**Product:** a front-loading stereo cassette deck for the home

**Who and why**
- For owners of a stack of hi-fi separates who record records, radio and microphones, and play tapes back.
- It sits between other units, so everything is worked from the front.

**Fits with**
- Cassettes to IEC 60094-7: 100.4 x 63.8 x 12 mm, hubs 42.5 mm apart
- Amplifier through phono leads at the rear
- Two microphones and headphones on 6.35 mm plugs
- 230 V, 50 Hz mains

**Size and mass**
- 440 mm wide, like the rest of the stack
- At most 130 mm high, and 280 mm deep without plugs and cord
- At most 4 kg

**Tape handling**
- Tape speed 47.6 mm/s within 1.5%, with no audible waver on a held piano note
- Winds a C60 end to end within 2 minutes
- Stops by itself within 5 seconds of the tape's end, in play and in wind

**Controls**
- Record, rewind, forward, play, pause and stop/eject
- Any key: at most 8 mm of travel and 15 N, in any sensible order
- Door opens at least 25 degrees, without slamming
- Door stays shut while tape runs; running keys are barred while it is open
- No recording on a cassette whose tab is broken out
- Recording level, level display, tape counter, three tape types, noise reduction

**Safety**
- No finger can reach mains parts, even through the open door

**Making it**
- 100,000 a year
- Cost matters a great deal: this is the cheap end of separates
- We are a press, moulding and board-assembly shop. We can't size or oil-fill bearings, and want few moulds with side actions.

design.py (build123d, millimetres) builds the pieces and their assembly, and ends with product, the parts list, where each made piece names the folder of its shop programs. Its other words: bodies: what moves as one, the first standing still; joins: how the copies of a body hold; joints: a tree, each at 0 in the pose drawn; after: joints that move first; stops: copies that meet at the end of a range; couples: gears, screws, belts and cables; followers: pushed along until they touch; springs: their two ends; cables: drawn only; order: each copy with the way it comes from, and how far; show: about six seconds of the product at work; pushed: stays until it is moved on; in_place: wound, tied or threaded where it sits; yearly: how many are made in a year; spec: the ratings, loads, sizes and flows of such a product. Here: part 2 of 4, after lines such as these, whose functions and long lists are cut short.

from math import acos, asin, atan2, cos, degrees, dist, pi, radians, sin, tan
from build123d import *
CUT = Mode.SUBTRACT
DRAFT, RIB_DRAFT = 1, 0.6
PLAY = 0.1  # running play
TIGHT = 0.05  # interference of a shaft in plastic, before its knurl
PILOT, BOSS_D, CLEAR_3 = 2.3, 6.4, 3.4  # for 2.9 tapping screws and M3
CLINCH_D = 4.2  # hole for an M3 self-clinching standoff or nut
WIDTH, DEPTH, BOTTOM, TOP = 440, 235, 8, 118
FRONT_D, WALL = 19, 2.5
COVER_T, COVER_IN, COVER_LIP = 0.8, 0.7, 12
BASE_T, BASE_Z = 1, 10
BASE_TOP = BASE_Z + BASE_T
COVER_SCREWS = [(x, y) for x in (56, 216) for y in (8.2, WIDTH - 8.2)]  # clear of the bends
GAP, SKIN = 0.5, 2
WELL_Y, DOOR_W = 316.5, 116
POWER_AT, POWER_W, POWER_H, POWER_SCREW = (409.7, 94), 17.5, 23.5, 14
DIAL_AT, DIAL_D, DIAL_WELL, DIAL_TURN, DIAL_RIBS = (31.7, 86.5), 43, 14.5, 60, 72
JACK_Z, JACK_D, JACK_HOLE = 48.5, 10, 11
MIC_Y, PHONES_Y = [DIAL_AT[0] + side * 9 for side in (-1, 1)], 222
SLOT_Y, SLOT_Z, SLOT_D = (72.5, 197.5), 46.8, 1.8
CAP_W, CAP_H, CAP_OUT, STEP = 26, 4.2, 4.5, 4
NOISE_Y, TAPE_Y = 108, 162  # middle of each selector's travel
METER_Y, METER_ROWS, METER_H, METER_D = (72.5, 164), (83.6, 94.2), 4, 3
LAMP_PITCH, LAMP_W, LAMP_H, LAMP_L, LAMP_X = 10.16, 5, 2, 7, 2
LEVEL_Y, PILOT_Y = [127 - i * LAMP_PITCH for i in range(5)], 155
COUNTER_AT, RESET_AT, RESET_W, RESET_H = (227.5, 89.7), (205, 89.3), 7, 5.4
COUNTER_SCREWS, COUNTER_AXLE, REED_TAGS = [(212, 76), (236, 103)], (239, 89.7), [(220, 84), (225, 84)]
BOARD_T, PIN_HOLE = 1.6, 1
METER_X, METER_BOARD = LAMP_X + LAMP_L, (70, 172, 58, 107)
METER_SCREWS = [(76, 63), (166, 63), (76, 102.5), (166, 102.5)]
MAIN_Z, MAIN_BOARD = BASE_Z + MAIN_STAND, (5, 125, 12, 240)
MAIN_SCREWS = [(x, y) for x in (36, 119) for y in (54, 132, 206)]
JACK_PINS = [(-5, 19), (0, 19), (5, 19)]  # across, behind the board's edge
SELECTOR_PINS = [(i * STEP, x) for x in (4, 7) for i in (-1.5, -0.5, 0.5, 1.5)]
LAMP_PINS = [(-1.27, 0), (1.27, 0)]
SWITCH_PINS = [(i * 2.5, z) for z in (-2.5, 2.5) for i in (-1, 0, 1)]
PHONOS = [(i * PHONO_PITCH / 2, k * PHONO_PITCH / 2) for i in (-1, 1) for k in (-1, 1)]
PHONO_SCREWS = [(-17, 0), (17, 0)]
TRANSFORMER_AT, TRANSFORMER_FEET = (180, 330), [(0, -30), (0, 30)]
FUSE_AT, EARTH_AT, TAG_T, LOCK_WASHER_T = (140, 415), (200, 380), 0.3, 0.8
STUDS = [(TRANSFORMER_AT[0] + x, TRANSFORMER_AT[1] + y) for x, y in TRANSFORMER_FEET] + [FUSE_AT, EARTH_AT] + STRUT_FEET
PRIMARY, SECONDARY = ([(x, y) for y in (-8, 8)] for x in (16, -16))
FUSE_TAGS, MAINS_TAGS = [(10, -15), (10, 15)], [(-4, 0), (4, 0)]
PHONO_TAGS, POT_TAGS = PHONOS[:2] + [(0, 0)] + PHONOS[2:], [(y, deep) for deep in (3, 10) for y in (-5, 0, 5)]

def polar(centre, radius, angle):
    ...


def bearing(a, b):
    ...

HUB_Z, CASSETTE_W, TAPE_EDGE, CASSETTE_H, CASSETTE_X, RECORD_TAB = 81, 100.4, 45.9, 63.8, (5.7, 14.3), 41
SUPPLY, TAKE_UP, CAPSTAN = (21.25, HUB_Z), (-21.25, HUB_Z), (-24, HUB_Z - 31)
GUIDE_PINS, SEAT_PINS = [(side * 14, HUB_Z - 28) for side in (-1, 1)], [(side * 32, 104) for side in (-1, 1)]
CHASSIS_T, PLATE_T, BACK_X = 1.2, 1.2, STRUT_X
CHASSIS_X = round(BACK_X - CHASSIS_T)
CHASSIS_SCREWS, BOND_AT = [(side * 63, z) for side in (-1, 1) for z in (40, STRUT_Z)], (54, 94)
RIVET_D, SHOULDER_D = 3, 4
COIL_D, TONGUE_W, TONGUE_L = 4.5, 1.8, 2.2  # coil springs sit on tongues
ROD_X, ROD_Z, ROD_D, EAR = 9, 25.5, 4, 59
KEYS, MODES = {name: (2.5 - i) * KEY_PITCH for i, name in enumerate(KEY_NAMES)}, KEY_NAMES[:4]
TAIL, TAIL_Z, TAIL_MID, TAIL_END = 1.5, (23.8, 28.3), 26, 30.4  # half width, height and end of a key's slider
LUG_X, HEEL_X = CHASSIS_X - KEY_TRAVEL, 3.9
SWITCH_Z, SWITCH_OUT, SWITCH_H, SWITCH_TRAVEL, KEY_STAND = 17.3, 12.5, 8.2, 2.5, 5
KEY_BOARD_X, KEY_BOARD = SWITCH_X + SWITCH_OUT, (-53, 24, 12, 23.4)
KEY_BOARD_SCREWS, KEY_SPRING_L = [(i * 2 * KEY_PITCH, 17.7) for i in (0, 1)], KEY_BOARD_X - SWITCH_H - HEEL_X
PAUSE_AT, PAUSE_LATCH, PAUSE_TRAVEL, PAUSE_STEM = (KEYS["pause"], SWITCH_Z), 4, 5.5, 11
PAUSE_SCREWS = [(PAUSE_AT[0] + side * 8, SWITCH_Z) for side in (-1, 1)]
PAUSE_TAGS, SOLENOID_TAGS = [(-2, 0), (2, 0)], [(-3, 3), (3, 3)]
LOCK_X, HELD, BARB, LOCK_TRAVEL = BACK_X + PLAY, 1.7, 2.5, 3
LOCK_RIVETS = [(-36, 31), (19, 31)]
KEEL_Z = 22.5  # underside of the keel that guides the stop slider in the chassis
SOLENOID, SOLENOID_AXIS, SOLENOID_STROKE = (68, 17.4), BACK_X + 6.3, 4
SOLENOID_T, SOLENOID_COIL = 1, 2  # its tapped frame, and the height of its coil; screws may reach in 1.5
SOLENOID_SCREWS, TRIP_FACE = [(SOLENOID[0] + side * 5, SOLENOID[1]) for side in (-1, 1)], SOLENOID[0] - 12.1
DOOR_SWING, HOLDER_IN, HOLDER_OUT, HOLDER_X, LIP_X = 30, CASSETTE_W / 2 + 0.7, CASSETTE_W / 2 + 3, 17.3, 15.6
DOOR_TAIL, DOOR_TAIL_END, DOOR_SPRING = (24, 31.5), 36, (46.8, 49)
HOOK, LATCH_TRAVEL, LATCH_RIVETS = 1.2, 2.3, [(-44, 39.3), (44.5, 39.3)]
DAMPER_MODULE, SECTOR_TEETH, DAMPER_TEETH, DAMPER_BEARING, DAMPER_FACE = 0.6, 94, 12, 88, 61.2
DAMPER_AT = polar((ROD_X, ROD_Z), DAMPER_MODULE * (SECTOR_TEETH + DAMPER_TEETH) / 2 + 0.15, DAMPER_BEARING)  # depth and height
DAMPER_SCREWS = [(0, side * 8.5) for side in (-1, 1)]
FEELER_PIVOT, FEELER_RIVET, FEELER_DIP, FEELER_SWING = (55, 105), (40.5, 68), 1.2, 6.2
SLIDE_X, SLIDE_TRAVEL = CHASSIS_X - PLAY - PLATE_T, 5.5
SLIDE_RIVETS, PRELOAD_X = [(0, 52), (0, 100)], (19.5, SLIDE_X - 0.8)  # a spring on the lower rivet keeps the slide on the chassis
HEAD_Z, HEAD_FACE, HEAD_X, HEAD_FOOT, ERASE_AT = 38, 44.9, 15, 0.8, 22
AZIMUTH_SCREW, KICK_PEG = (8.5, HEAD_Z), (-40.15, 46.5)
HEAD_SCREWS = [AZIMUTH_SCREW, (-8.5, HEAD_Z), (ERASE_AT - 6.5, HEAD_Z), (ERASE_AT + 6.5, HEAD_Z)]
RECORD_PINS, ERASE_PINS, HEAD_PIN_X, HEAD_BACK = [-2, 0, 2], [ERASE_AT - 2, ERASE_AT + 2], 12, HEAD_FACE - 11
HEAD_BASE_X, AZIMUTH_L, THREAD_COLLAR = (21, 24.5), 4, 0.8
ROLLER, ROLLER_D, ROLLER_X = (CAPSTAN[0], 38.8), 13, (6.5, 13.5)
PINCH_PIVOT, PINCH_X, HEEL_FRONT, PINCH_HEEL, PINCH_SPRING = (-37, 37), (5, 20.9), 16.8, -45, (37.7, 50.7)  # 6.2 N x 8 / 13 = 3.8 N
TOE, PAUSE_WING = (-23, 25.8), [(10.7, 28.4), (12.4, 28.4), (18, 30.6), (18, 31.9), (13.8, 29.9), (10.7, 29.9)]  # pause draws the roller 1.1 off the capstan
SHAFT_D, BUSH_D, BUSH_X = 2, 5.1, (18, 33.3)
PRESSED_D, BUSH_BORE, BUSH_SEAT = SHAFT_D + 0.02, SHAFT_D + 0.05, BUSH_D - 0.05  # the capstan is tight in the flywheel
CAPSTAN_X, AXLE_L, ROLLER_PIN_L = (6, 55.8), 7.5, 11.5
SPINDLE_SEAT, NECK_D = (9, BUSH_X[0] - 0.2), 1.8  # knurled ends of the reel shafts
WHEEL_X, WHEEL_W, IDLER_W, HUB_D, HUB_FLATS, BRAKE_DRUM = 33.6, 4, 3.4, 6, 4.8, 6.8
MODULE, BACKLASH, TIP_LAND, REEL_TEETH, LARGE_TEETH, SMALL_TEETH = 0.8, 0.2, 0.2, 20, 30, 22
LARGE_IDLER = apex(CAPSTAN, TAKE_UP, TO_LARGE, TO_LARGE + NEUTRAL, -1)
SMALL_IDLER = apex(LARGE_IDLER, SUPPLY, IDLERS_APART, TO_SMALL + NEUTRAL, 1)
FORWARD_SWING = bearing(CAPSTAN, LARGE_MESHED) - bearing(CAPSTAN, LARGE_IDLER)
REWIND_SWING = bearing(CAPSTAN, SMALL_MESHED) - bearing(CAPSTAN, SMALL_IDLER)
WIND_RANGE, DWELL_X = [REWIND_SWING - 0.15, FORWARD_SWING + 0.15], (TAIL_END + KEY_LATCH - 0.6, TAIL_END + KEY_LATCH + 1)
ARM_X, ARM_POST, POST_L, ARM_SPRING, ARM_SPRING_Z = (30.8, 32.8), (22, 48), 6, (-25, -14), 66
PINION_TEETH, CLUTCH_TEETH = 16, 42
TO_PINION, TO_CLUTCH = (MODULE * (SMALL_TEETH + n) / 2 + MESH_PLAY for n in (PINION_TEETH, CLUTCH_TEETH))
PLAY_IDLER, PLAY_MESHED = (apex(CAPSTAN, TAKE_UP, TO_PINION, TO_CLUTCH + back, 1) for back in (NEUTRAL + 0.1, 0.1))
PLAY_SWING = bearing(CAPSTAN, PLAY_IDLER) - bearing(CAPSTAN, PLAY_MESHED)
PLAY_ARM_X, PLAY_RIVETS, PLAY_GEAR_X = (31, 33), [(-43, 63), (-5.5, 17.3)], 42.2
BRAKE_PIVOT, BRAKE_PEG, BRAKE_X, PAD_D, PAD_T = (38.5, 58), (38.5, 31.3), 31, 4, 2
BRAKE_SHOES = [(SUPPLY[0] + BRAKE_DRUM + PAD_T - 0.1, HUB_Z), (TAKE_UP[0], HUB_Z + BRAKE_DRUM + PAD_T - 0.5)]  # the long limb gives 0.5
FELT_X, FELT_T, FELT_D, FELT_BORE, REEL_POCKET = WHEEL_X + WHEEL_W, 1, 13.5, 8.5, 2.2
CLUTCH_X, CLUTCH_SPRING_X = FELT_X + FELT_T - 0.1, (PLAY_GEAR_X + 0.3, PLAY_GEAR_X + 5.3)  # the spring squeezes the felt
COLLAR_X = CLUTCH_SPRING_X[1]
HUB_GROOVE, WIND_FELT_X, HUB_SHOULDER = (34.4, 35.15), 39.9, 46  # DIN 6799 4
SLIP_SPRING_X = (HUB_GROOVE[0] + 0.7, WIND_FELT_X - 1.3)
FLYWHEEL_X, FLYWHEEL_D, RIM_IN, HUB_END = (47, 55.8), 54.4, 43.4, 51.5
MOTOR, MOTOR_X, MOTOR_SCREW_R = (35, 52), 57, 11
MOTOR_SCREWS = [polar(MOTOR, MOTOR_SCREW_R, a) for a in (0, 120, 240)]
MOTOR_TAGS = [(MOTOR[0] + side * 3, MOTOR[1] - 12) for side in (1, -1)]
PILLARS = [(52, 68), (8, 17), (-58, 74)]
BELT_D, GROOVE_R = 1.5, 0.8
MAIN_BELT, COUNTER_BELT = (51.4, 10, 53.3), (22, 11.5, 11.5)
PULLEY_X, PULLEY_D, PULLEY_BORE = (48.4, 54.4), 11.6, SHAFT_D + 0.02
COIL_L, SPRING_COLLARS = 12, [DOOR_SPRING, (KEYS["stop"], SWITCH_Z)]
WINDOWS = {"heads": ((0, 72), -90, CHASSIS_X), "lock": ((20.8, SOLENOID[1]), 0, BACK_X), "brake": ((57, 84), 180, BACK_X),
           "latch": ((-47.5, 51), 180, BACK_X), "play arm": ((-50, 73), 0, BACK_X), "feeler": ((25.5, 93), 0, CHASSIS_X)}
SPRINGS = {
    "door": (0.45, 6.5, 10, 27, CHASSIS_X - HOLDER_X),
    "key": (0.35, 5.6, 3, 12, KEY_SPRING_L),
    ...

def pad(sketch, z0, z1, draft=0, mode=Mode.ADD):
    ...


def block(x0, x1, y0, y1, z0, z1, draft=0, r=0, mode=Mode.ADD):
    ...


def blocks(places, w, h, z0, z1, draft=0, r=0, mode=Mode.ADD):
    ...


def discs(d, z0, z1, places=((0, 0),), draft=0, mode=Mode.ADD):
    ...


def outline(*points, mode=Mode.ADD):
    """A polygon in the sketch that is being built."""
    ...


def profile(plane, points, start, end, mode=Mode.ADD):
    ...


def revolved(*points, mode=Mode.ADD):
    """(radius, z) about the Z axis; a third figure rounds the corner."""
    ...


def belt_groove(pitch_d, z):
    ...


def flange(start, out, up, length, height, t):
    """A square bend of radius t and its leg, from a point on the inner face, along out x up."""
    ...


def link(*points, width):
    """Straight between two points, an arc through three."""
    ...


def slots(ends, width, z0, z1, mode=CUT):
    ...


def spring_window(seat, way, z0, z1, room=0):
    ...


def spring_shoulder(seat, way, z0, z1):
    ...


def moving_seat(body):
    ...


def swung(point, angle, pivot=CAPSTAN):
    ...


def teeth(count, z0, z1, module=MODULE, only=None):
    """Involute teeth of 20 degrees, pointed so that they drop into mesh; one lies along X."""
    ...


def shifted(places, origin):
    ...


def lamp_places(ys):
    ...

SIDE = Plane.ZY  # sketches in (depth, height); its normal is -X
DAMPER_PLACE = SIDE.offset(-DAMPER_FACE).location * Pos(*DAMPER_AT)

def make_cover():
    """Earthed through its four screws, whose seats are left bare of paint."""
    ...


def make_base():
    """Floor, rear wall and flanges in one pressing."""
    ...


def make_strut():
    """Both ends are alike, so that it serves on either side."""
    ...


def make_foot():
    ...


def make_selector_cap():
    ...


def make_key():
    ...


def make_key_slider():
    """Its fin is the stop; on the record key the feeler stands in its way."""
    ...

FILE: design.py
# Transport
def make_chassis():
    t, edge, waist, roof, wing = CHASSIS_T, EAR - CHASSIS_T, 35, 112.6, 67.5
    through, (damper_x, damper_z) = dict(z0=CHASSIS_X, z1=BACK_X, mode=CUT), DAMPER_AT
    with BuildPart() as chassis:
        block(-edge, edge, 11.7, waist + 1, CHASSIS_X, BACK_X)
        block(0, SOLENOID[0] + 8.5, 11.7, ROD_Z - 5.2, CHASSIS_X, BACK_X)
        block(-wing, wing, waist, roof, CHASSIS_X, BACK_X, r=2)
        block(DAMPER_FACE - 2 * t, wing, damper_z - 13.3, damper_z + 13.3, **through)
        flange((56, roof, CHASSIS_X), (0, 1, 0), (0, 0, -1), 112, 10, t)
        flange((DAMPER_FACE - 2 * t, damper_z - 12, CHASSIS_X), (1, 0, 0), (0, 0, -1), 24, CHASSIS_X - damper_x + 7, t)
        flange((edge, ROD_Z - 4, CHASSIS_X), (1, 0, 0), (0, 0, -1), 8, CHASSIS_X - ROD_X + 4, t)
        flange((-edge, ROD_Z + 4, CHASSIS_X), (-1, 0, 0), (0, 0, -1), 8, CHASSIS_X - ROD_X + 4, t)
        with Locations((0, ROD_Z, ROD_X)):
            Cylinder((ROD_D + PLAY) / 2, 2 * wing, rotation=(0, 90, 0), mode=CUT)
        with BuildPart(mode=Mode.PRIVATE) as collars:
            discs(2 + t, t, t + THREAD_COLLAR, DAMPER_SCREWS)
        with BuildPart(mode=Mode.PRIVATE) as holes:
            discs(2, 0, 2 * t, DAMPER_SCREWS)  # M2
            discs(10.1, 0, t)
        add(DAMPER_PLACE * collars.part)
        add(DAMPER_PLACE * holes.part, mode=CUT)
        for name, x in KEYS.items():
            block(x - TAIL - 0.15, x + TAIL + 0.15, (KEEL_Z if name == "stop" else TAIL_Z[0]) - PLAY, TAIL_Z[1] + (1.2 if name == "play" else PLAY), **through)
            if name in MODES:
                block(x - TAIL - BARB - 0.5, x, TAIL_Z[0] - PLAY, TAIL_MID + 0.3, **through)
        block(KEYS["stop"], KEYS["stop"] + TAIL + 3, TAIL_Z[0] - PLAY, TAIL_MID + 0.3, **through)
        opened = ROD_Z + (BACK_X - ROD_X) * tan(radians(DOOR_SWING)) + (DOOR_TAIL[1] - ROD_Z) / cos(radians(DOOR_SWING))
        for side in (-1, 1):  # the ends of these slots stop the door: open, and 1 degree past shut
            block(side * (HOLDER_IN - 0.3), side * (HOLDER_OUT + 0.25), DOOR_TAIL[0] - 0.35, opened, **through)
        discs(BUSH_SEAT, places=[SUPPLY, TAKE_UP, CAPSTAN], **through)
        discs(RIVET_D + 0.05, places=SLIDE_RIVETS + LOCK_RIVETS + LATCH_RIVETS + PLAY_RIVETS + [FEELER_PIVOT, FEELER_RIVET] + GUIDE_PINS + SEAT_PINS, **through)
        discs(CLINCH_D, places=KEY_BOARD_SCREWS + PILLARS + [ARM_POST, BRAKE_PIVOT], **through)
        discs(CLEAR_3, places=CHASSIS_SCREWS, **through)
        discs(3, places=[BOND_AT], **through)
        discs(2.4, places=PAUSE_SCREWS + SOLENOID_SCREWS, **through)
        discs(6, places=[PAUSE_AT], **through)
        for places, width in ((HEAD_SCREWS, 3), ([PINCH_PIVOT], 5), ([KICK_PEG], 4)):  # room for what rises with the head slide
            slots([((s, z), (s, z + SLIDE_TRAVEL)) for s, z in places], width, **through)
        slots([((PINCH_PIVOT[0], PINCH_PIVOT[1] + SLIDE_TRAVEL), KICK_PEG)], 3.6, **through)
        # Spring seats
        for body, (seat, way, _) in WINDOWS.items():
            spring_window(seat, way, CHASSIS_X, BACK_X, 3.2 * (body == "play arm"))
        blocks([(sum(ARM_SPRING) / 2, ARM_SPRING_Z)], ARM_SPRING[1] - ARM_SPRING[0], COIL_D + 2, **through)
        discs(3.5 + t, CHASSIS_X, CHASSIS_X - t, SPRING_COLLARS)
        discs(3.5, CHASSIS_X - t, BACK_X, SPRING_COLLARS, mode=CUT)
    return chassis.part


def make_head_slide():
    low, high, rear = 33.2, SLIDE_RIVETS[1][1] + 4.5, SLIDE_X + PLATE_T
    with BuildPart() as slide:
        with BuildSketch(Plane.XY.offset(SLIDE_X)):
            outline((-41.3, low), (29, low), (31.5, 35.7), (31.5, 44), (7, 44), (7, high), (-7, high), (-7, 44), (-19.5, 44), (-21, 41), (-27, 41), (-28.5, 44), (-41.3, 44))
            fillet(vertices(), 0.6)
        extrude(amount=PLATE_T)
        spring_window(*moving_seat("heads"), SLIDE_X, rear)
        slots([((x, z - PLAY), (x, z - SLIDE_TRAVEL + PLAY)) for x, z in SLIDE_RIVETS], SHOULDER_D + 2 * PLAY, SLIDE_X, rear)
        discs(2 + PLATE_T, SLIDE_X, SLIDE_X - THREAD_COLLAR, HEAD_SCREWS)
        discs(2, 0, rear, HEAD_SCREWS, mode=CUT)  # M2
        discs(RIVET_D + 0.05, SLIDE_X, rear, [PINCH_PIVOT], mode=CUT)
    return slide.part


def make_head_base():
    """Posts for the heads; spring seat and stop for the pinch arm; a foot that rides on the play key's ramp; a peg that holds the play arm out."""
    (front, rear), (heel_top, seat), x = HEAD_BASE_X, PINCH_SPRING, PINCH_HEEL
    stop = heel_top - 3.5
    with BuildPart() as base:
        with BuildSketch(mode=Mode.PRIVATE) as plate:
            outline((31.5, 34.7), (31.5, 41), (-34, 41), (-38.3, 43), (-38.3, seat + 3.5), (x - 2.5, seat + 3.5), (x - 2.5, seat), (-42, seat), (-42, stop),
                    (x - 2, stop), (x - 2, stop - 2.2), (-35, stop - 2.2), (-32, 34.7))
        pad(plate.sketch, front, rear, RIB_DRAFT)
        with BuildSketch(SIDE.offset(-KEYS["play"])):
            outline((front, TAIL_Z[1] + 0.02), (rear, TAIL_Z[1] + 0.3), (rear, 35), (front, 35))
            fillet(vertices().sort_by(Axis.Y)[0], 1)
        extrude(amount=2, both=True)
        discs(4.8, front, HEAD_X + HEAD_FOOT, HEAD_SCREWS[1:], DRAFT)
        discs(4.8, front, HEAD_X + HEAD_FOOT + AZIMUTH_L, [AZIMUTH_SCREW], DRAFT)
        discs(5.4, rear, SLIDE_X, HEAD_SCREWS, DRAFT)
        discs(6.5, rear, SLIDE_X, [PINCH_PIVOT], DRAFT)
        discs(3.1, rear, PLAY_ARM_X[1], [KICK_PEG], RIB_DRAFT)
        blocks([(s, HEAD_Z) for s in (-29.5, -22.5, -15.5, 0, ERASE_AT)], 5.4, 3.4, rear, front + 1.6, DRAFT, mode=CUT)
        block(x - 2.5, x + 3, seat, seat + 3.5, front, front - 3)
        block(x - TONGUE_W / 2, x + TONGUE_W / 2, seat - TONGUE_L, seat, front, front - 2)
        block(x - 2, x + 2, stop - 2.2, stop, front, front - 3)
        discs(2.2, 0, CHASSIS_X, HEAD_SCREWS, mode=CUT)
        discs(2.3 + PLATE_T, SLIDE_X, rear, HEAD_SCREWS, mode=CUT)
        discs(SHOULDER_D + PLAY, front, SLIDE_X, [PINCH_PIVOT], mode=CUT)
    return base.part


FORK_GAP = [(PINCH_PIVOT[0] + out, ROLLER_X[side > 0] + side * (PLAY + out * tan(radians(RIB_DRAFT)))) for out, side in ((0, -1), (50, -1), (50, 1), (0, 1))]


def make_pinch_arm(blank=False):
    """A fork on a long sleeve, with a heel for the spring and a toe for the pause key. The sleeve is reamed, and keeps the roller parallel to the capstan."""
    (front, rear), seat, x, (toe, z), far = PINCH_X, PINCH_SPRING[0], PINCH_HEEL, TOE, ROLLER_X[1] + PLAY
    with BuildPart() as arm:
        with BuildSketch(mode=Mode.PRIVATE) as fork:
            link(ROLLER, PINCH_PIVOT, width=5.4)
        pad(fork.sketch, HEEL_FRONT, front, RIB_DRAFT)
        with BuildSketch(mode=Mode.PRIVATE) as limb:
            outline((-24, 40.5), (-19, 39), (-14.8, 33), (-14.8, z - 3), (toe, z - 2), (toe, z), (-18.3, z), (-18.3, 32.5), (-24, 36.5))
        pad(limb.sketch, HEEL_FRONT, far, RIB_DRAFT)
        profile(SIDE, [(far, z - 1.1), (HEEL_FRONT - 0.4, z), (far, z)], 18.3, 1 - toe, CUT)  # the wing bears on the toe's rear edge
        profile(Plane.XZ, FORK_GAP, -TOP, 0, CUT)
        discs(7, HEEL_FRONT, front, [PINCH_PIVOT], RIB_DRAFT)
        discs(7, HEEL_FRONT, rear, [PINCH_PIVOT], RIB_DRAFT)
        block(x - 2.5, PINCH_PIVOT[0], seat - 3.5, seat, HEEL_FRONT, rear, RIB_DRAFT)
        block(x - TONGUE_W / 2, x + TONGUE_W / 2, seat - 1, seat + TONGUE_L, rear, rear - 1.8)
        discs(SHAFT_D - TIGHT, far, rear, [ROLLER], mode=CUT)
        discs(SHAFT_D, 0, far, [ROLLER], mode=CUT)
        discs(SHOULDER_D + (-PLAY if blank else PLAY), front, rear, [PINCH_PIVOT], RIB_DRAFT * blank, CUT)
    return arm.part

def wind_ramps():
    """For forward, then rewind: from and to across, and the ramp's face in depth and height."""
    under, over = TAIL_Z
    lift, drop = swung((KEYS["forward"] - TAIL, over), -FORWARD_SWING)[1], swung((KEYS["rewind"] - TAIL, under), -REWIND_SWING)[1]
    return [(across, [(ARM_X[0], start), *[(x, end) for x in DWELL_X]]) for across, start, end in (((4.5, 12.5), over + PLAY, lift), ((25, 30), under - PLAY, drop))]


def make_wind_arm():
    """The forward slider lifts its foot and the rewind slider presses it down, so each bars the other; its notch takes the play slider in neutral only.
    The post holds it down and stops it; its spring centres it."""
    (front, rear), (under, over), play = ARM_X, TAIL_Z, KEYS["play"]
    slot, idlers, neck = [swung(ARM_POST, -swing) for swing in (FORWARD_SWING, 0, REWIND_SWING)], [LARGE_IDLER, SMALL_IDLER], (-15, 47.5)
    with BuildPart() as arm:
        with BuildSketch(Plane.XY.offset(front)):
            link(*idlers, width=7)
            outline((-18, 45), (-14, 38), (-14, TAIL_MID + 0.3), (-3, TAIL_MID + 0.3), (0, over + PLAY), (12.5, over + PLAY), (12.5, 26), (21, 19), (30, 19), (30, under - PLAY), (25, under - PLAY),
                    (25, 36), (27.5, 39), (27.5, 56), (8, 58), (-5, 66), (-11.5, 71), (-27.5, 71), (-27.5, 61), (-18, 54))
        extrude(amount=rear - front)
        block(play - TAIL - 0.25, play + TAIL + 0.25, under, over + 0.5, front, rear, mode=CUT)
        for ((s0, s1), face), back in zip(wind_ramps(), (1, -1)):
            profile(SIDE, [*face, (face[-1][0], face[-1][1] + back * 2), (rear, face[0][1] + back * 1.5), (front, face[0][1] + back * 1.5)], -s1, -s0)
        block(17.5, 19.5, 23, 39, rear, DWELL_X[1], DRAFT)  # rib
        discs(9, front, LOCK_X, [CAPSTAN])
        slots([(CAPSTAN, neck)], 5, BACK_X + 0.9, front, Mode.ADD)
        discs(5.5, front, LOCK_X, idlers + [(7, 50)])
        discs(5.5, rear, WHEEL_X - PLAY, idlers)
        slots([slot], CLINCH_D + 0.24, front, rear)
        blocks([(sum(ARM_SPRING) / 2, ARM_SPRING_Z)], ARM_SPRING[1] - ARM_SPRING[0], COIL_D + 0.5, front, rear, mode=CUT)
        for s, way in zip(ARM_SPRING, (0, 180)):
            spring_shoulder((s, ARM_SPRING_Z), way, LOCK_X, front)
        discs(BUSH_D + PLAY, 0, WHEEL_X, [CAPSTAN], mode=CUT)
        discs(SHAFT_D - TIGHT, 0, WHEEL_X, idlers, mode=CUT)
    return arm.part


PAUSE_WEDGE = [(KEYS["pause"] + TAIL + 3.9, PLAY_ARM_X[0]), *[(KEYS["pause"] + TAIL + 0.05, TAIL_END + x) for x in (PAUSE_LATCH - 0.2, PAUSE_TRAVEL + 0.5)]]


def make_play_arm():
    """Its spring and the teeth draw it into mesh, up to the ends of its slots. The head base's peg or the pause slider holds it out."""
    (front, rear), (seat, way), kick, flat = PLAY_ARM_X, moving_seat("play arm"), KICK_PEG[1] - 1.5, LOCK_X + PLATE_T
    tip = (seat[0] + 2.1, seat[1])
    ends, knee, ankle = [[swung(p, a) for a in (-0.3, 3, PLAY_SWING - 0.2)] for p in PLAY_RIVETS], (-20.5, 25.2), (-11.1, 18.5)
    with BuildPart() as arm:
        with BuildSketch(Plane.XY.offset(front)):
            with Locations(CAPSTAN):
                Circle(5)
            link(CAPSTAN, PLAY_IDLER, width=6)
            link(PLAY_IDLER, tip, width=4)
            outline((-26, 52), (-35, kick), (-42.5, kick), (-42.5, kick - 3), (-27, 40), (PAUSE_WEDGE[0][0], 30), (PAUSE_WEDGE[0][0], 23.3), (-18.5, 23.3), (-20, 48))
            link(knee, ankle, width=3.6)
        extrude(amount=rear - front)
        profile(Plane.XZ, [*PAUSE_WEDGE, (PAUSE_WEDGE[-1][0] + 2, PAUSE_WEDGE[-1][1]), (-20.5, rear), (-20.5, front)], -28.8, -23.3)
        slots(ends, 7.6, LOCK_X, flat, Mode.ADD)
        discs(6, front, LOCK_X, [PLAY_IDLER])
        slots([(PLAY_IDLER, polar(PLAY_IDLER, 4, bearing(PLAY_IDLER, tip)))], 4, LOCK_X, front, Mode.ADD)
        discs(3.6, front, LOCK_X, [ankle])
        slots([(ankle, PLAY_RIVETS[1]), (PLAY_IDLER, PLAY_RIVETS[0])], 3.6, LOCK_X, flat, Mode.ADD)
        spring_shoulder(seat, way, LOCK_X, front)
        discs(5.8, rear, PLAY_GEAR_X - PLAY, [PLAY_IDLER], DRAFT)
        slots(ends, SHOULDER_D + 2 * PLAY, LOCK_X, flat)
        discs(BUSH_D + PLAY, 0, rear, [CAPSTAN], mode=CUT)
        discs(SHAFT_D - TIGHT, 0, PLAY_GEAR_X, [PLAY_IDLER], mode=CUT)
        discs(2.9, LOCK_X, PLAY_GEAR_X - 5, [PLAY_IDLER], DRAFT, CUT)
    return arm.part


def make_brake_lever():
    """Its pads lie on both reels until a key moves the lock plate. Each grips harder on the reel that pays out."""
    (front, rear), (s, z), ((supply, _), (take_up, shoe)), limb = ARM_X, BRAKE_PIVOT, BRAKE_SHOES, 92
    with BuildPart() as lever:
        with BuildSketch(Plane.XY.offset(front)):
            link(BRAKE_PEG, BRAKE_PIVOT, width=5)
            outline((s - 4, z), (s + 4, z), (s + 4, HUB_Z - 2), (s + 6.5, HUB_Z + 0.5), (s + 6.5, HUB_Z + 5.5), (s + 1, limb + 6), (take_up - 2.5, limb + 6), (take_up - 2.5, shoe),
                    (take_up + 2.5, shoe), (take_up + 5, limb), (s - 4, limb), (s - 4, HUB_Z + 4), (supply, HUB_Z + 2.5), (supply, HUB_Z - 2.5), (s - 4, HUB_Z - 4))
        extrude(amount=rear - front)
        discs(8, front, rear, [BRAKE_PIVOT])
        discs(8, front, LOCK_X, [BRAKE_PIVOT])
        discs(3, front, LOCK_X + PLAY, [BRAKE_PEG])
        block(supply, supply + 2, HUB_Z - 2.5, HUB_Z + 2.5, front, LOCK_X)
        block(take_up - 2.5, take_up + 2.5, shoe, shoe + 2, front, LOCK_X)
        spring_shoulder(*moving_seat("brake"), LOCK_X, front)
        discs(CLINCH_D + PLAY, 0, rear, [BRAKE_PIVOT], mode=CUT)
    return lever.part


def idler(count):
    rim = MODULE * count / 2 - 3
    with BuildPart() as gear:
        teeth(count, 0, IDLER_W)
        revolved((2.5, IDLER_W), (2.6, 1.6), (rim - 0.1, 1.6), (rim, IDLER_W), mode=CUT)
        discs(SHAFT_D + 1.5 * PLAY, 0, IDLER_W, mode=CUT)
    return gear.part


def make_large_idler():
    return idler(LARGE_TEETH)


def make_small_idler():
    return idler(SMALL_TEETH)


def make_drive_gear():
    """Free on the flywheel's hub. The spring in its pocket presses it on the felt, which slips at the end of a wind."""
    face = WHEEL_X + 0.2
    with BuildPart() as gear:
        teeth(REEL_TEETH, face, WIND_FELT_X)
        discs(10.2, face, SLIP_SPRING_X[1], draft=DRAFT, mode=CUT)
        discs(HUB_D + 1.5 * PLAY, face, WIND_FELT_X, mode=CUT)
    return gear.part


def make_pinion():
    """Keyed on the flats of the flywheel's hub; its flange carries the wind's felt."""
    face = WIND_FELT_X + FELT_T - 0.1
    with BuildPart() as gear:
        teeth(PINION_TEETH, PLAY_GEAR_X - 0.3, HUB_SHOULDER)
        discs(FELT_D, face, PLAY_GEAR_X - 0.3)
        discs(FELT_BORE - 0.2, face, face - 0.6)  # centres the felt
        with BuildSketch(mode=Mode.PRIVATE) as seat:
            Circle((HUB_D + PLAY / 2) / 2)
            Rectangle(HUB_FLATS + PLAY / 2, 2 * HUB_D, mode=Mode.INTERSECT)
        pad(seat.sketch, WHEEL_X, HUB_SHOULDER, mode=CUT)
        chamfer(gear.faces().sort_by(Axis.Z)[-1].inner_wires()[0].edges(), 0.3)
    return gear.part


def reel_shaft(*rear):
    """Knurled under spindle, gear and collar; the shoulders set the reel's end play and the clutch spring's length."""
    (tip, shoulder), neck = SPINDLE_SEAT, NECK_D / 2
    with BuildPart() as shaft:
        revolved((0, tip), (neck, tip), (neck, shoulder), (SHAFT_D / 2, shoulder), *rear, (0, rear[-1][1]))
    return shaft.part


def make_take_up_shaft():
    return reel_shaft((SHAFT_D / 2, COLLAR_X), (NECK_D / 2, COLLAR_X), (NECK_D / 2, COLLAR_X + 3))


def make_supply_shaft():
    return reel_shaft((SHAFT_D / 2, FELT_X + 0.6))


def make_spindle():
    """A groove for the counter's belt, and three pointed splines. One leads, and turns or shifts the cassette's hub before the others meet it."""
    tip, collar, rear = 6.5, 15.2, COUNTER_BELT[0] + 2
    with BuildPart() as spindle:
        discs(7.6, collar, tip, draft=DRAFT)
        for turn, point in ((0, 7.2), (120, 8.7), (240, 8.7)):
            with BuildPart(mode=Mode.PRIVATE) as spline:
                profile(Plane.YZ, [(-0.7, collar), (-0.62, point + 1.6), (0.3, point), (0.62, point + 0.9), (0.7, collar)], 3, 5.2)
                profile(Plane.XZ, [(3, point), (3.8, point), (5.1, point + 2.2), (5.2, collar), (3, collar)], -1, 1, Mode.INTERSECT)
            add(Rot(0, 0, turn) * spline.part)
        revolved((2, tip), (4, tip), (4, tip + 1), (3.6, tip + 1), mode=CUT)
        revolved((0, collar), (6.4, collar), (6.5, rear - 3.2), (6.5, rear), (3.5, rear), (3.4, SPINDLE_SEAT[1]), (0, SPINDLE_SEAT[1]))
        belt_groove(COUNTER_BELT[1], COUNTER_BELT[0])
        discs(NECK_D - TIGHT, SPINDLE_SEAT[0] - 0.5, rear, mode=CUT)
    return spindle.part


def make_reel_gear():
    drum = BRAKE_X - PAD_D / 2 - WHEEL_X
    with BuildPart() as gear:
        teeth(REEL_TEETH, 0, WHEEL_W)
        discs(FELT_BORE - 0.2, WHEEL_W, WHEEL_W + 0.6)  # centres the clutch felt
        discs(2 * BRAKE_DRUM, 0, drum, draft=RIB_DRAFT)
        revolved((0, drum), (0, 0), (2.7, 0), (2.8, REEL_POCKET), (4.9, REEL_POCKET), (5.1, drum), mode=CUT)
        discs(SHAFT_D - TIGHT, 0, 2 * WHEEL_W, mode=CUT)
    return gear.part


def make_felt():
    """On its mean radius of 5.5 mm it slips at about 2 mN m a newton."""
    with BuildPart() as felt:
        discs(FELT_D, 0, FELT_T)
        discs(FELT_BORE, 0, FELT_T, mode=CUT)
    return felt.part


def make_clutch_gear():
    face, rear, rim, floor = PLAY_GEAR_X, PLAY_GEAR_X + IDLER_W, MODULE * CLUTCH_TEETH / 2 - 3, CLUTCH_X + 1.6
    with BuildPart() as gear:
        teeth(CLUTCH_TEETH, face, rear)
        discs(FELT_D + 0.6, face, CLUTCH_X, draft=DRAFT)
        revolved((0, rear), (0, face), (2.6, face), (2.7, floor), (5.4, floor), (5.5, face + 1.6), (rim - 0.1, face + 1.6), (rim, rear), mode=CUT)
        revolved((1.8, CLUTCH_X), (2.1, CLUTCH_X + 0.5), (3.9, CLUTCH_X + 0.5), (FELT_BORE / 2, CLUTCH_X), mode=CUT)  # clears the reel gear's gate
        discs(SHAFT_D + PLAY, CLUTCH_X, rear, mode=CUT)
    return gear.part


def make_collar():
    with BuildPart() as collar:
        discs(5.6, 0, 3)
        discs(NECK_D - TIGHT, 0, 3, mode=CUT)
    return collar.part


def flywheel_casting(stock=0):
    (front, rear), hub, rim, web, flat = FLYWHEEL_X, HUB_D / 2, FLYWHEEL_D / 2, FLYWHEEL_X[0] + 2.5, HUB_FLATS / 2
    revolved((0, WHEEL_X), (hub + stock / 2, WHEEL_X), (hub + stock, HUB_SHOULDER), (3.8, HUB_SHOULDER), (4, front), (rim + stock, front), (rim + stock / 2, rear),
             (RIM_IN / 2 + 0.3, rear), (RIM_IN / 2, web, 1), (3.1, web, 0.6), (2.8, HUB_END), (0, HUB_END))
    for side in (-1, 1):
        profile(Plane.XZ, [(side * r, x) for r, x in ((flat - 0.13, WHEEL_X), (flat, HUB_SHOULDER), (HUB_D, HUB_SHOULDER), (HUB_D, WHEEL_X))], -HUB_D, HUB_D, CUT)
    discs(5.5, web, front, [polar((0, 0), TO_PINION, bearing(CAPSTAN, PLAY_IDLER) + a) for a in (0, 120, 240)], 2, CUT)


def make_flywheel():
    """Its hub carries the pinion and the wind's clutch. The play idler's pin goes in through one of its holes."""
    with BuildPart() as flywheel:
        flywheel_casting()
        belt_groove(MAIN_BELT[2], MAIN_BELT[0])
        revolved(*[(r, HUB_GROOVE[i]) for r, i in ((2, 0), (4, 0), (4, 1), (2, 1))], mode=CUT)
        discs(SHAFT_D, WHEEL_X, FLYWHEEL_X[1], mode=CUT)
    return flywheel.part


def make_capstan():
    with BuildPart() as capstan:
        discs(PRESSED_D, *CAPSTAN_X)
        chamfer(capstan.edges().filter_by(GeomType.CIRCLE), 0.3)
    return capstan.part


def make_bush():
    """Oil-filled bearing of the capstan and of each reel."""
    (front, rear), bore = BUSH_X, BUSH_BORE / 2
    with BuildPart() as bush:
        revolved((bore, front), (3, front), (3, CHASSIS_X), (BUSH_D / 2, CHASSIS_X), (BUSH_D / 2, rear), (bore, rear))
    return bush.part


def make_motor_pulley():
    """Fixed to the motor's shaft with retaining compound."""
    with BuildPart() as pulley:
        discs(PULLEY_D, *PULLEY_X)
        belt_groove(MAIN_BELT[1], MAIN_BELT[0])
        discs(PULLEY_BORE, *PULLEY_X, mode=CUT)
    return pulley.part


def make_motor_plate():
    through = dict(z0=MOTOR_X, z1=MOTOR_X + CHASSIS_T, mode=CUT)
    with BuildPart() as plate:
        with BuildSketch(Plane.XY.offset(MOTOR_X)):
            outline((57, 42), (57, 73), (-63, 79), (-63, 69), (-30, 42), (2, 12.5), (14, 12.5))
            fillet(vertices(), 3)
        extrude(amount=CHASSIS_T)
        discs(8.2, places=[MOTOR], **through)
        discs(2.9, places=MOTOR_SCREWS, **through)
        discs(CLEAR_3, places=PILLARS, **through)
    return plate.part


def make_thrust_pad():
    with BuildPart() as thrust:
        discs(10, MOTOR_X - 1, MOTOR_X)
    return thrust.part


def staked_tail(z, blank):
    """Shank through the chassis and its set head; as a blank, the same metal as a plain shank."""
    discs(RIVET_D, z, z + CHASSIS_T + (0.6 * (4.2 / RIVET_D) ** 2 if blank else 0))
    if not blank:
        discs(4.2, z + CHASSIS_T, z + CHASSIS_T + 0.6)


def shoulder_rivet(shoulder, blank):
    with BuildPart() as rivet:
        discs(6.5, -shoulder - 0.9, -shoulder)
        discs(SHOULDER_D, -shoulder, 0)
        staked_tail(0, blank)
    return rivet.part


def make_guide_rivet(blank=False):
    return shoulder_rivet(PLATE_T + 2 * PLAY, blank)


def make_spring_rivet(blank=False):
    return shoulder_rivet(CHASSIS_X - PRELOAD_X[0], blank)


def make_pinch_post(blank=False):
    return shoulder_rivet(SLIDE_X - PINCH_X[0] + PLAY, blank)


def make_seat_pin(blank=False):
    """The cassette's upper corners lie on its end."""
    with BuildPart() as pin:
        discs(SHOULDER_D, CASSETTE_X[1] - CHASSIS_X, 0)
        staked_tail(0, blank)
    return pin.part


def make_guide_pin(blank=False):
    """Enters a 4 mm reference hole of the cassette, which seats on its shoulder."""
    with BuildPart() as pin:
        revolved((0, -16), (1, -16), (1.9, -14.3), (1.9, -11), (2.5, -11), (2.5, 0), (0, 0))
        staked_tail(0, blank)
    return pin.part


def axle_pin(length):
    """Its tip is knurled, and pressed into plastic."""
    with BuildPart() as pin:
        revolved((0, -0.7), (1.9, -0.7), (1.9, 0), (SHAFT_D / 2, 0), (SHAFT_D / 2, length - 0.3), (SHAFT_D / 2 - 0.2, length), (0, length))
    return pin.part


def make_axle_pin():
    return axle_pin(AXLE_L)


def make_roller_pin():
    return axle_pin(ROLLER_PIN_L)


def make_spring(name):
    wire, outside, _, _, length = SPRINGS[name]
    with BuildPart() as spring:
        discs(outside, 0, length)
        discs(outside - 2 * wire, 0, length, mode=CUT)
    return spring.part


# Boards
def bare_board(edges, screws, pins):
    with BuildPart() as board:
        block(*edges, 0, BOARD_T, r=1)
        discs(3.2, 0, BOARD_T, screws, mode=CUT)
        discs(PIN_HOLE, 0, BOARD_T, pins, mode=CUT)
    return board.part


def edge_pins(pins, y):
    return [(MAIN_BOARD[0] + behind, y + across) for across, behind in pins]


def facing_front(places):
    """On the upright boards the parts face the front: X runs to the user's right."""
    return [(-x, z) for x, z in places]


def make_main_board():
    jacks = [pin for y in MIC_Y + [PHONES_Y] for pin in edge_pins(JACK_PINS, y)]
    return bare_board(MAIN_BOARD, MAIN_SCREWS, jacks + edge_pins(SELECTOR_PINS, TAPE_Y) + edge_pins(SELECTOR_PINS, NOISE_Y))


def make_meter_board():
    y0, y1, z0, z1 = METER_BOARD
    pins = [pin for lamp in lamp_places(LEVEL_Y + [PILOT_Y]) for pin in shifted(LAMP_PINS, lamp)]
    return bare_board((-y1, -y0, z0, z1), facing_front(METER_SCREWS), facing_front(pins))


def make_key_board():
    return bare_board(KEY_BOARD, facing_front(KEY_BOARD_SCREWS), [pin for name in MODES for pin in shifted(SWITCH_PINS, (-KEYS[name], SWITCH_Z))])


# Bought parts
def make_screw(d, length, head, high, point=0.3):
    with BuildPart() as screw:
        revolved((0, -length), (max(d / 2 - point, 0.3), -length), (d / 2, point - length), (d / 2, 0), (head / 2, 0), (head / 2, high / 2), (head * 0.3, high), (0, high))
        blocks([(0, 0)], d, d / 4, high / 2, high, mode=CUT)
        blocks([(0, 0)], d / 4, d, high / 2, high, mode=CUT)
    return screw.part


def make_tube(outside, inside, length):
    with BuildPart() as tube:
        discs(outside, 0, length)
        if inside:
            discs(inside, 0, length, mode=CUT)
    return tube.part


def make_clinch_nut():
    with BuildPart() as nut:
        discs(CLINCH_D, -0.9, 0)
        discs(6.3, 0, 1.5)
        discs(3, -0.9, 1.5, mode=CUT)
    return nut.part


def make_bumper(d, high):
    with BuildPart() as bumper:
        discs(d, 0, -high, draft=6)
    return bumper.part


def make_clip(groove, outside, t):
    with BuildPart() as clip:
        discs(outside, 0, t)
        discs(groove, 0, t, mode=CUT)
        block(0, outside, -0.42 * groove, 0.42 * groove, 0, t, mode=CUT)
    return clip.part

def make_belt(belt, driver, follower):
    (z, d1, d2), span = belt, dist(driver, follower)
    slope = asin((d1 - d2) / 2 / span)
    a, b = (d1 / 2 * sin(slope), d1 / 2 * cos(slope)), (span + d2 / 2 * sin(slope), d2 / 2 * cos(slope))
    with BuildPart() as loop:
        with BuildLine() as middle:
            Line(a, b)
            ThreePointArc(b, (span + d2 / 2, 0), (b[0], -b[1]))
            Line((b[0], -b[1]), (a[0], -a[1]))
            ThreePointArc((a[0], -a[1]), (-d1 / 2, 0), a)
        with BuildSketch(Plane(origin=(*a, 0), z_dir=(cos(slope), -sin(slope), 0))):
            Circle(BELT_D / 2)
        sweep(path=middle.wire())
    return Plane((*driver, z), (follower[0] - driver[0], follower[1] - driver[1], 0)).location * loop.part


def make_motor():
    z = MOTOR_X + CHASSIS_T
    with BuildPart() as motor:
        discs(35, z, z + 25, [MOTOR])
        discs(8, z, z - 2, [MOTOR])
        discs(SHAFT_D + 0.05, z - 2, z + 21, [MOTOR], mode=CUT)
        discs(2.5, z, z + 4, MOTOR_SCREWS, mode=CUT)
        blocks(MOTOR_TAGS, 2, 0.5, z + 25, z + 29)
    return motor.part


def make_head(width, screws, pins):
    """Tape head: a case with a crowned face, on a foot with two holes."""
    x, low = (screws[0][0] + screws[1][0]) / 2, HEAD_BACK
    with BuildPart() as head:
        with BuildSketch(mode=Mode.PRIVATE) as case:
            with Locations((x, HEAD_FACE - 8)):
                Circle(8)
            outline((x - width / 2, low), (x + width / 2, low), (x + width / 2, HEAD_FACE), (x - width / 2, HEAD_FACE), mode=Mode.INTERSECT)
        pad(case.sketch, 5.6, 14.4)
        blocks([(x, HEAD_Z)], width, 4.6, 14.4, HEAD_X)
        blocks([(x, HEAD_Z)], abs(screws[0][0] - screws[1][0]) + 4.4, 4.6, HEAD_X, HEAD_X + HEAD_FOOT, r=2)
        discs(2.2, HEAD_X, HEAD_X + HEAD_FOOT, screws, mode=CUT)
        blocks([(pin, low - 0.75) for pin in pins], 0.8, 1.5, HEAD_PIN_X - 0.4, HEAD_PIN_X + 0.4)
    return head.part


def make_switch():
    with BuildPart() as body:
        blocks([(0, 0)], 8.5, 8.5, 0, SWITCH_H)
        blocks([(0, 0)], 3.5, 3.5, 7.5, SWITCH_H, mode=CUT)
        blocks([(0, 0)], 4.5, 4.5, 3.9, 7.5, mode=CUT)
        blocks(SWITCH_PINS, 0.6, 0.3, 0, -3.5)
    return body.part


def make_switch_stem():
    with BuildPart() as stem:
        blocks([(0, 0)], 4.3, 4.3, 6.45, 7.45)
        blocks([(0, 0)], 3.3, 3.3, 7.45, SWITCH_OUT)
    return stem.part


def make_pause_switch():
    with BuildPart() as body:
        blocks([(0, 0)], 21, 8, BACK_X, BACK_X + 1.6, r=2)
        blocks([(0, 0)], 9.6, 8, BACK_X, BACK_X + 24)
        discs(2, BACK_X, BACK_X + 1.6, shifted(PAUSE_SCREWS, (-PAUSE_AT[0], -PAUSE_AT[1])), mode=CUT)
        blocks([(0, 0)], 3.4, 3.4, BACK_X, BACK_X + 2, mode=CUT)
        blocks([(0, 0)], 5.2, 5.2, BACK_X + 2, BACK_X + 4.1 + PAUSE_TRAVEL, mode=CUT)
        blocks(PAUSE_TAGS, 0.5, 2, BACK_X + 24, BACK_X + 28)
    return body.part


def make_solenoid():
    with BuildPart() as frame:
        blocks([(0, 0)], 20, 12, BACK_X, BACK_X + 11)
        discs(2, BACK_X, BACK_X + SOLENOID_COIL, shifted(SOLENOID_SCREWS, (-SOLENOID[0], -SOLENOID[1])), mode=CUT)
        with Locations(Location((0, 0, SOLENOID_AXIS), (0, 90, 0))):
            Cylinder(0.85, 20, mode=CUT)
            with Locations((0, 0, 3)):
                Cylinder(2.05, 14, mode=CUT)
                Cylinder(2.6, 12, mode=CUT)
        blocks(SOLENOID_TAGS, 0.5, 2, BACK_X + 11, BACK_X + 14)
    return frame.part


def make_plunger():
    """As it stands with no current; its pin then comes out by the stroke."""
    with BuildPart() as plunger:
        revolved((0, -11), (0.75, -11), (0.75, 0), (2, 0), (2, 7), (2.5, 7), (2.5, 9), (2, 9), (2, 17.4), (0, 17.4))
    return plunger.part


def make_damper():
    with BuildPart() as body:
        slots([DAMPER_SCREWS], 5, -1.2, 0, Mode.ADD)
        discs(10, -1.2, 4.6)
        discs(2.2, -1.2, 0, DAMPER_SCREWS, mode=CUT)
        discs(7, 0, 3, mode=CUT)
        discs(2.55, 3, 4.6, mode=CUT)
    return body.part


def make_damper_rotor():
    with BuildPart() as rotor:
        discs(6.9, 0.05, 2.95)
        discs(2.5, 2.95, 4.9)
        teeth(DAMPER_TEETH, 4.9, 7.5, DAMPER_MODULE)
    return rotor.part


def make_lamp():
    with BuildPart() as lamp:
        blocks([(0, 0)], LAMP_W, LAMP_H, 0, LAMP_L)
        blocks(LAMP_PINS, 0.5, 0.5, 0, -3)
    return lamp.part


def board_pins(pins, top):
    for x, behind in pins:
        block(x - 0.35, x + 0.35, top - 3, top, MAIN_BOARD[0] + behind - 0.2, MAIN_BOARD[0] + behind + 0.2)


def make_jack():
    """Socket for a 6.35 mm plug."""
    edge, top = MAIN_BOARD[0], MAIN_Z + BOARD_T
    with BuildPart() as jack:
        discs(JACK_D, -1, edge, [(0, JACK_Z)])
        block(-7.8, 7.8, top, JACK_Z + 6.5, edge, edge + 28)
        discs(6.45, -1, edge + 26, [(0, JACK_Z)], mode=CUT)
        fillet(jack.faces().sort_by(Axis.Z)[0].edges(), 0.7)
        board_pins(JACK_PINS, top)
    return jack.part


def make_selector(travel):
    edge, top = MAIN_BOARD[0], MAIN_Z + BOARD_T
    with BuildPart() as body:
        block(-9, 9, top, SLOT_Z + 4, edge + 1, edge + 10)
        blocks([(0, SLOT_Z)], travel + 2.1, 2.1, edge + 1, edge + 2, mode=CUT)
        blocks([(0, SLOT_Z)], travel + 5, 4.2, edge + 2, edge + 6, mode=CUT)
        board_pins(SELECTOR_PINS, top)
    return body.part


def make_selector_lever():
    with BuildPart() as lever:
        blocks([(0, SLOT_Z)], 2, 2, 1.5 - CAP_OUT, MAIN_BOARD[0] + 2.05)
        blocks([(0, SLOT_Z)], 4.8, 4.1, MAIN_BOARD[0] + 2.05, MAIN_BOARD[0] + 5.95)
    return lever.part


def make_potentiometer():
    z = DIAL_WELL + SKIN
    with BuildPart() as body:
        discs(16.5, z, z + 14)
        discs(7, z, z - 7)
        blocks([(7.8, 0)], 1, 2, z + 1, z - 1.5)
        for y, deep in POT_TAGS:
            blocks([(y, -12)], 1.5, 12, z + deep - 0.25, z + deep + 0.25)
        discs(6.05, z - 7, z + 4, mode=CUT)
        discs(9, z + 4, z + 6, mode=CUT)
    return body.part


def make_potentiometer_shaft():
    z = DIAL_WELL + SKIN
    with BuildPart() as shaft:
        discs(6, z - 15, z + 4.05)
        discs(8.8, z + 4.05, z + 5.95)
        block(-4, -1.5, -4, 4, z - 15, z - 7.5, mode=CUT)
    return shaft.part


def make_nut(d, flats, high):
    with BuildPart() as nut:
        with BuildSketch():
            RegularPolygon(flats / 2, 6, major_radius=False)
            Circle(d / 2, mode=CUT)
        extrude(amount=high)
    return nut.part


def make_mains_switch():
    with BuildPart() as body:
        blocks([(0, 0)], 2 * POWER_SCREW + 7, 12, FRONT_D, FRONT_D + 1, r=2)
        discs(CLEAR_3, FRONT_D, FRONT_D + 1, [(-POWER_SCREW, 0), (POWER_SCREW, 0)], mode=CUT)
        blocks([(0, 0)], 14, 12, FRONT_D + 1, FRONT_D + 24)
        blocks([(0, 0)], 3.4, 3.4, FRONT_D, FRONT_D + 2, mode=CUT)
        blocks([(0, 0)], 5.2, 5.2, FRONT_D + 2, FRONT_D + 7.1, mode=CUT)
        blocks(MAINS_TAGS, 0.6, 3, FRONT_D + 24, FRONT_D + 30)
    return body.part


def make_long_stem(tip, face):
    with BuildPart() as stem:
        blocks([(0, 0)], 3.3, 3.3, tip, face + 2.05)
        blocks([(0, 0)], 5.1, 5.1, face + 2.05, face + 4.05)
    return stem.part


def make_counter():
    z = COUNTER_AT[1]
    with BuildPart() as frame:
        block(RESET_AT[0] - 6, COUNTER_AXLE[0] + 6, z - 9, z + 9, 5, 19)
        for ear_y, ear_z in COUNTER_SCREWS:
            block(ear_y - 3.5, ear_y + 3.5, min(z, ear_z - 3.5), max(z, ear_z + 3.5), METER_X, METER_X + 2)
        discs(CLEAR_3, METER_X, 19, COUNTER_SCREWS, mode=CUT)
        blocks([COUNTER_AT], 16, 14, 5, 18, mode=CUT)
        blocks([RESET_AT], RESET_W + 0.1, RESET_H + 0.1, 5, 8, mode=CUT)
        blocks([RESET_AT], RESET_W + 2, RESET_H + 2, 8, 13.1, mode=CUT)
        discs(SHAFT_D + 0.05, 12, 19, [COUNTER_AXLE], mode=CUT)
        discs(4, 10, 12, [COUNTER_AXLE], mode=CUT)
        blocks(REED_TAGS, 0.5, 2, 19, 22)
    return frame.part


def make_counter_drums():
    with BuildPart() as drums:
        discs(2, -8, 8)
        for z in (-5, 0, 5):
            discs(12, z - 2.2, z + 2.2)
    return drums.part


def make_counter_pulley():
    with BuildPart() as pulley:
        revolved((0, 10.05), (1.9, 10.05), (1.9, 11.95), (1, 11.95), (1, 20), (6.5, 20), (6.5, 24), (0, 24))
        belt_groove(COUNTER_BELT[2], COUNTER_BELT[0])
    return pulley.part


def make_reset_button():
    with BuildPart() as button:
        blocks([RESET_AT], RESET_W, RESET_H, -4.5, 8.05, r=0.6)
        blocks([RESET_AT], RESET_W + 1.8, RESET_H + 1.8, 8.05, 10.05)
    return button.part


def make_transformer():
    with BuildPart() as transformer:
        blocks([(0, 0)], 20, 69, 0, 1, r=3)
        blocks([(0, 0)], 20, 50, 1, 42)
        blocks([(0, 0)], 40, 31, 8, 34, r=3)
        blocks(PRIMARY + SECONDARY, 0.6, 3, 34, 40)
        discs(CLEAR_3, 0, 1, TRANSFORMER_FEET, mode=CUT)
    return transformer.part


def make_fuse_holder():
    """Covered holder with a 5 x 20 fuse."""
    with BuildPart() as holder:
        block(-4, 8, -5, 5, 0, 2)
        block(5, 15, -13, 13, 0, 12, r=1)
        blocks(FUSE_TAGS, 2.5, 4, 6, 6.5)
        discs(CLEAR_3, 0, 2, mode=CUT)
    return holder.part


def make_earth_tag():
    with BuildPart() as tag:
        discs(5.5, 0, TAG_T)
        block(0, 12, -1.5, 1.5, 0, TAG_T, r=1.4)
        discs(3.2, 0, TAG_T, mode=CUT)
        discs(1.4, 0, TAG_T, [(10.5, 0)], mode=CUT)
    return tag.part


def make_phono_block():
    """Four phono sockets with 8.3 mm barrels."""
    with BuildPart() as phono:
        blocks([(0, 0)], 42, 28, -8, 0, r=2)
        discs(8.3, 0, 9, PHONOS)
        discs(3.2, -5, 9, PHONOS, mode=CUT)
        discs(PILOT, -8, 0, PHONO_SCREWS, mode=CUT)
        blocks(PHONO_TAGS, 2.5, 0.5, -8, -13)
    return phono.part


def make_strain_relief():
    with BuildPart() as bushing:
        revolved((3.4, -9.6), (5.1, -9.6), (6.5, -BASE_T - 0.1), (5.9, -BASE_T - 0.1), (5.9, 0), (3.4, 0))
        blocks([(0, 0)], 15, 10.6, -10, 0, mode=Mode.INTERSECT)
        revolved((3.4, 0), (7.5, 0), (7, 6.4), (3.4, 6.4))
    return bushing.part


# Places
def front(y=0, z=0, x=0):
    return Plane.YZ.location * Pos(y, z, x)


def well(s=0, z=0, x=0):
    return front(WELL_Y + s, z, x)


def spot(s, z, x):
    return [x, WELL_Y + s, z]


def in_window(body):
    seat, way, x = WINDOWS[body]
    return well(*seat, x) * Rot(0, 0, way) * ACROSS


def meshing(turn, count, other, a, b):
    """How far the gear at b is turned to mesh with the one at a."""
    return bearing(b, a) - (180 - (bearing(a, b) - turn) * count) / other


FLIP, TO_FRONT, UPWARD, ACROSS = Rot(180, 0, 0), Rot(0, 180, 0), Rot(-90, 0, 0), Rot(0, 90, 0)
REAR_X = DEPTH - 0.5
PINCH_COIL_X, ARM_COIL_X = HEAD_BASE_X[0] - 1, BACK_X + PLAY / 2
AXLE_END, POST_END, POSTS = WHEEL_X + IDLER_W + PLAY, CHASSIS_X + POST_L, [ARM_POST, BRAKE_PIVOT]
STUD_SEATS = [(*p, BASE_TOP + under) for p, under in zip(STUDS, (1, 1 + TAG_T, 2, TAG_T, BASE_T, BASE_T, BASE_T))]
KEY_SPRINGS = {**{name: HEEL_X for name in MODES}, "stop": CHASSIS_X - KEY_SPRING_L}
COILS = {"Return": ["heads", "lock", "brake"], "Latch": ["latch"], "Light": ["play arm", "feeler"]}
LARGE_TURN = meshing(0, REEL_TEETH, LARGE_TEETH, CAPSTAN, LARGE_IDLER)
SMALL_TURN = meshing(LARGE_TURN, LARGE_TEETH, SMALL_TEETH, LARGE_IDLER, SMALL_IDLER)
PLAY_TURN = meshing(0, PINION_TEETH, SMALL_TEETH, CAPSTAN, PLAY_IDLER)
COUNTER_IN_WELL = (COUNTER_AXLE[0] - WELL_Y, COUNTER_AXLE[1])
GREEN = lamp_places(LEVEL_Y[:3]) + [(PILOT_Y, METER_ROWS[1])]
RED = lamp_places(LEVEL_Y[3:]) + [(PILOT_Y, METER_ROWS[0])]

if __name__ == "__main__":
    tapping, m3, m2_5, m2 = make_screw(2.9, 8, 5.5, 2.4, 2.3), make_screw(3, 6, 5.6, 2.4), make_screw(2.5, 4, 5, 2.1), make_screw(2, 12, 4, 1.6)
    foot, key, cap, bush, rivet, guide_pin = make_foot(), make_key(), make_selector_cap(), make_bush(), make_guide_rivet(), make_guide_pin()
    spindle, reel_gear, axle, key_slider, tag = make_spindle(), make_reel_gear(), make_axle_pin(), make_key_slider(), make_earth_tag()
    switch, stem, lamp, jack, lever, clip = make_switch(), make_switch_stem(), make_lamp(), make_jack(), make_selector_lever(), make_clip(3.2, 7, 0.6)
    strut, small_idler, felt, short_m2, brake_pad = make_strut(), make_small_idler(), make_felt(), make_screw(2, 3, 4, 1.6), make_bumper(PAD_D, PAD_T)
    stud, lock_washer, nut = make_tube(3, 0, 8), make_tube(6.2, 3.1, LOCK_WASHER_T), make_nut(3, 5.5, 2.4)
    assembly = Compound(children=[
        Location() * make_base(),  # Base-1
        Location() * make_cover(),  # Cover-1
        *[Pos(*p, BASE_Z - COVER_T) * FLIP * m3 for p in COVER_SCREWS],  # Cover screw
        *[Pos(*p, BASE_TOP) * make_clinch_nut() for p in COVER_SCREWS],  # Clinch nut
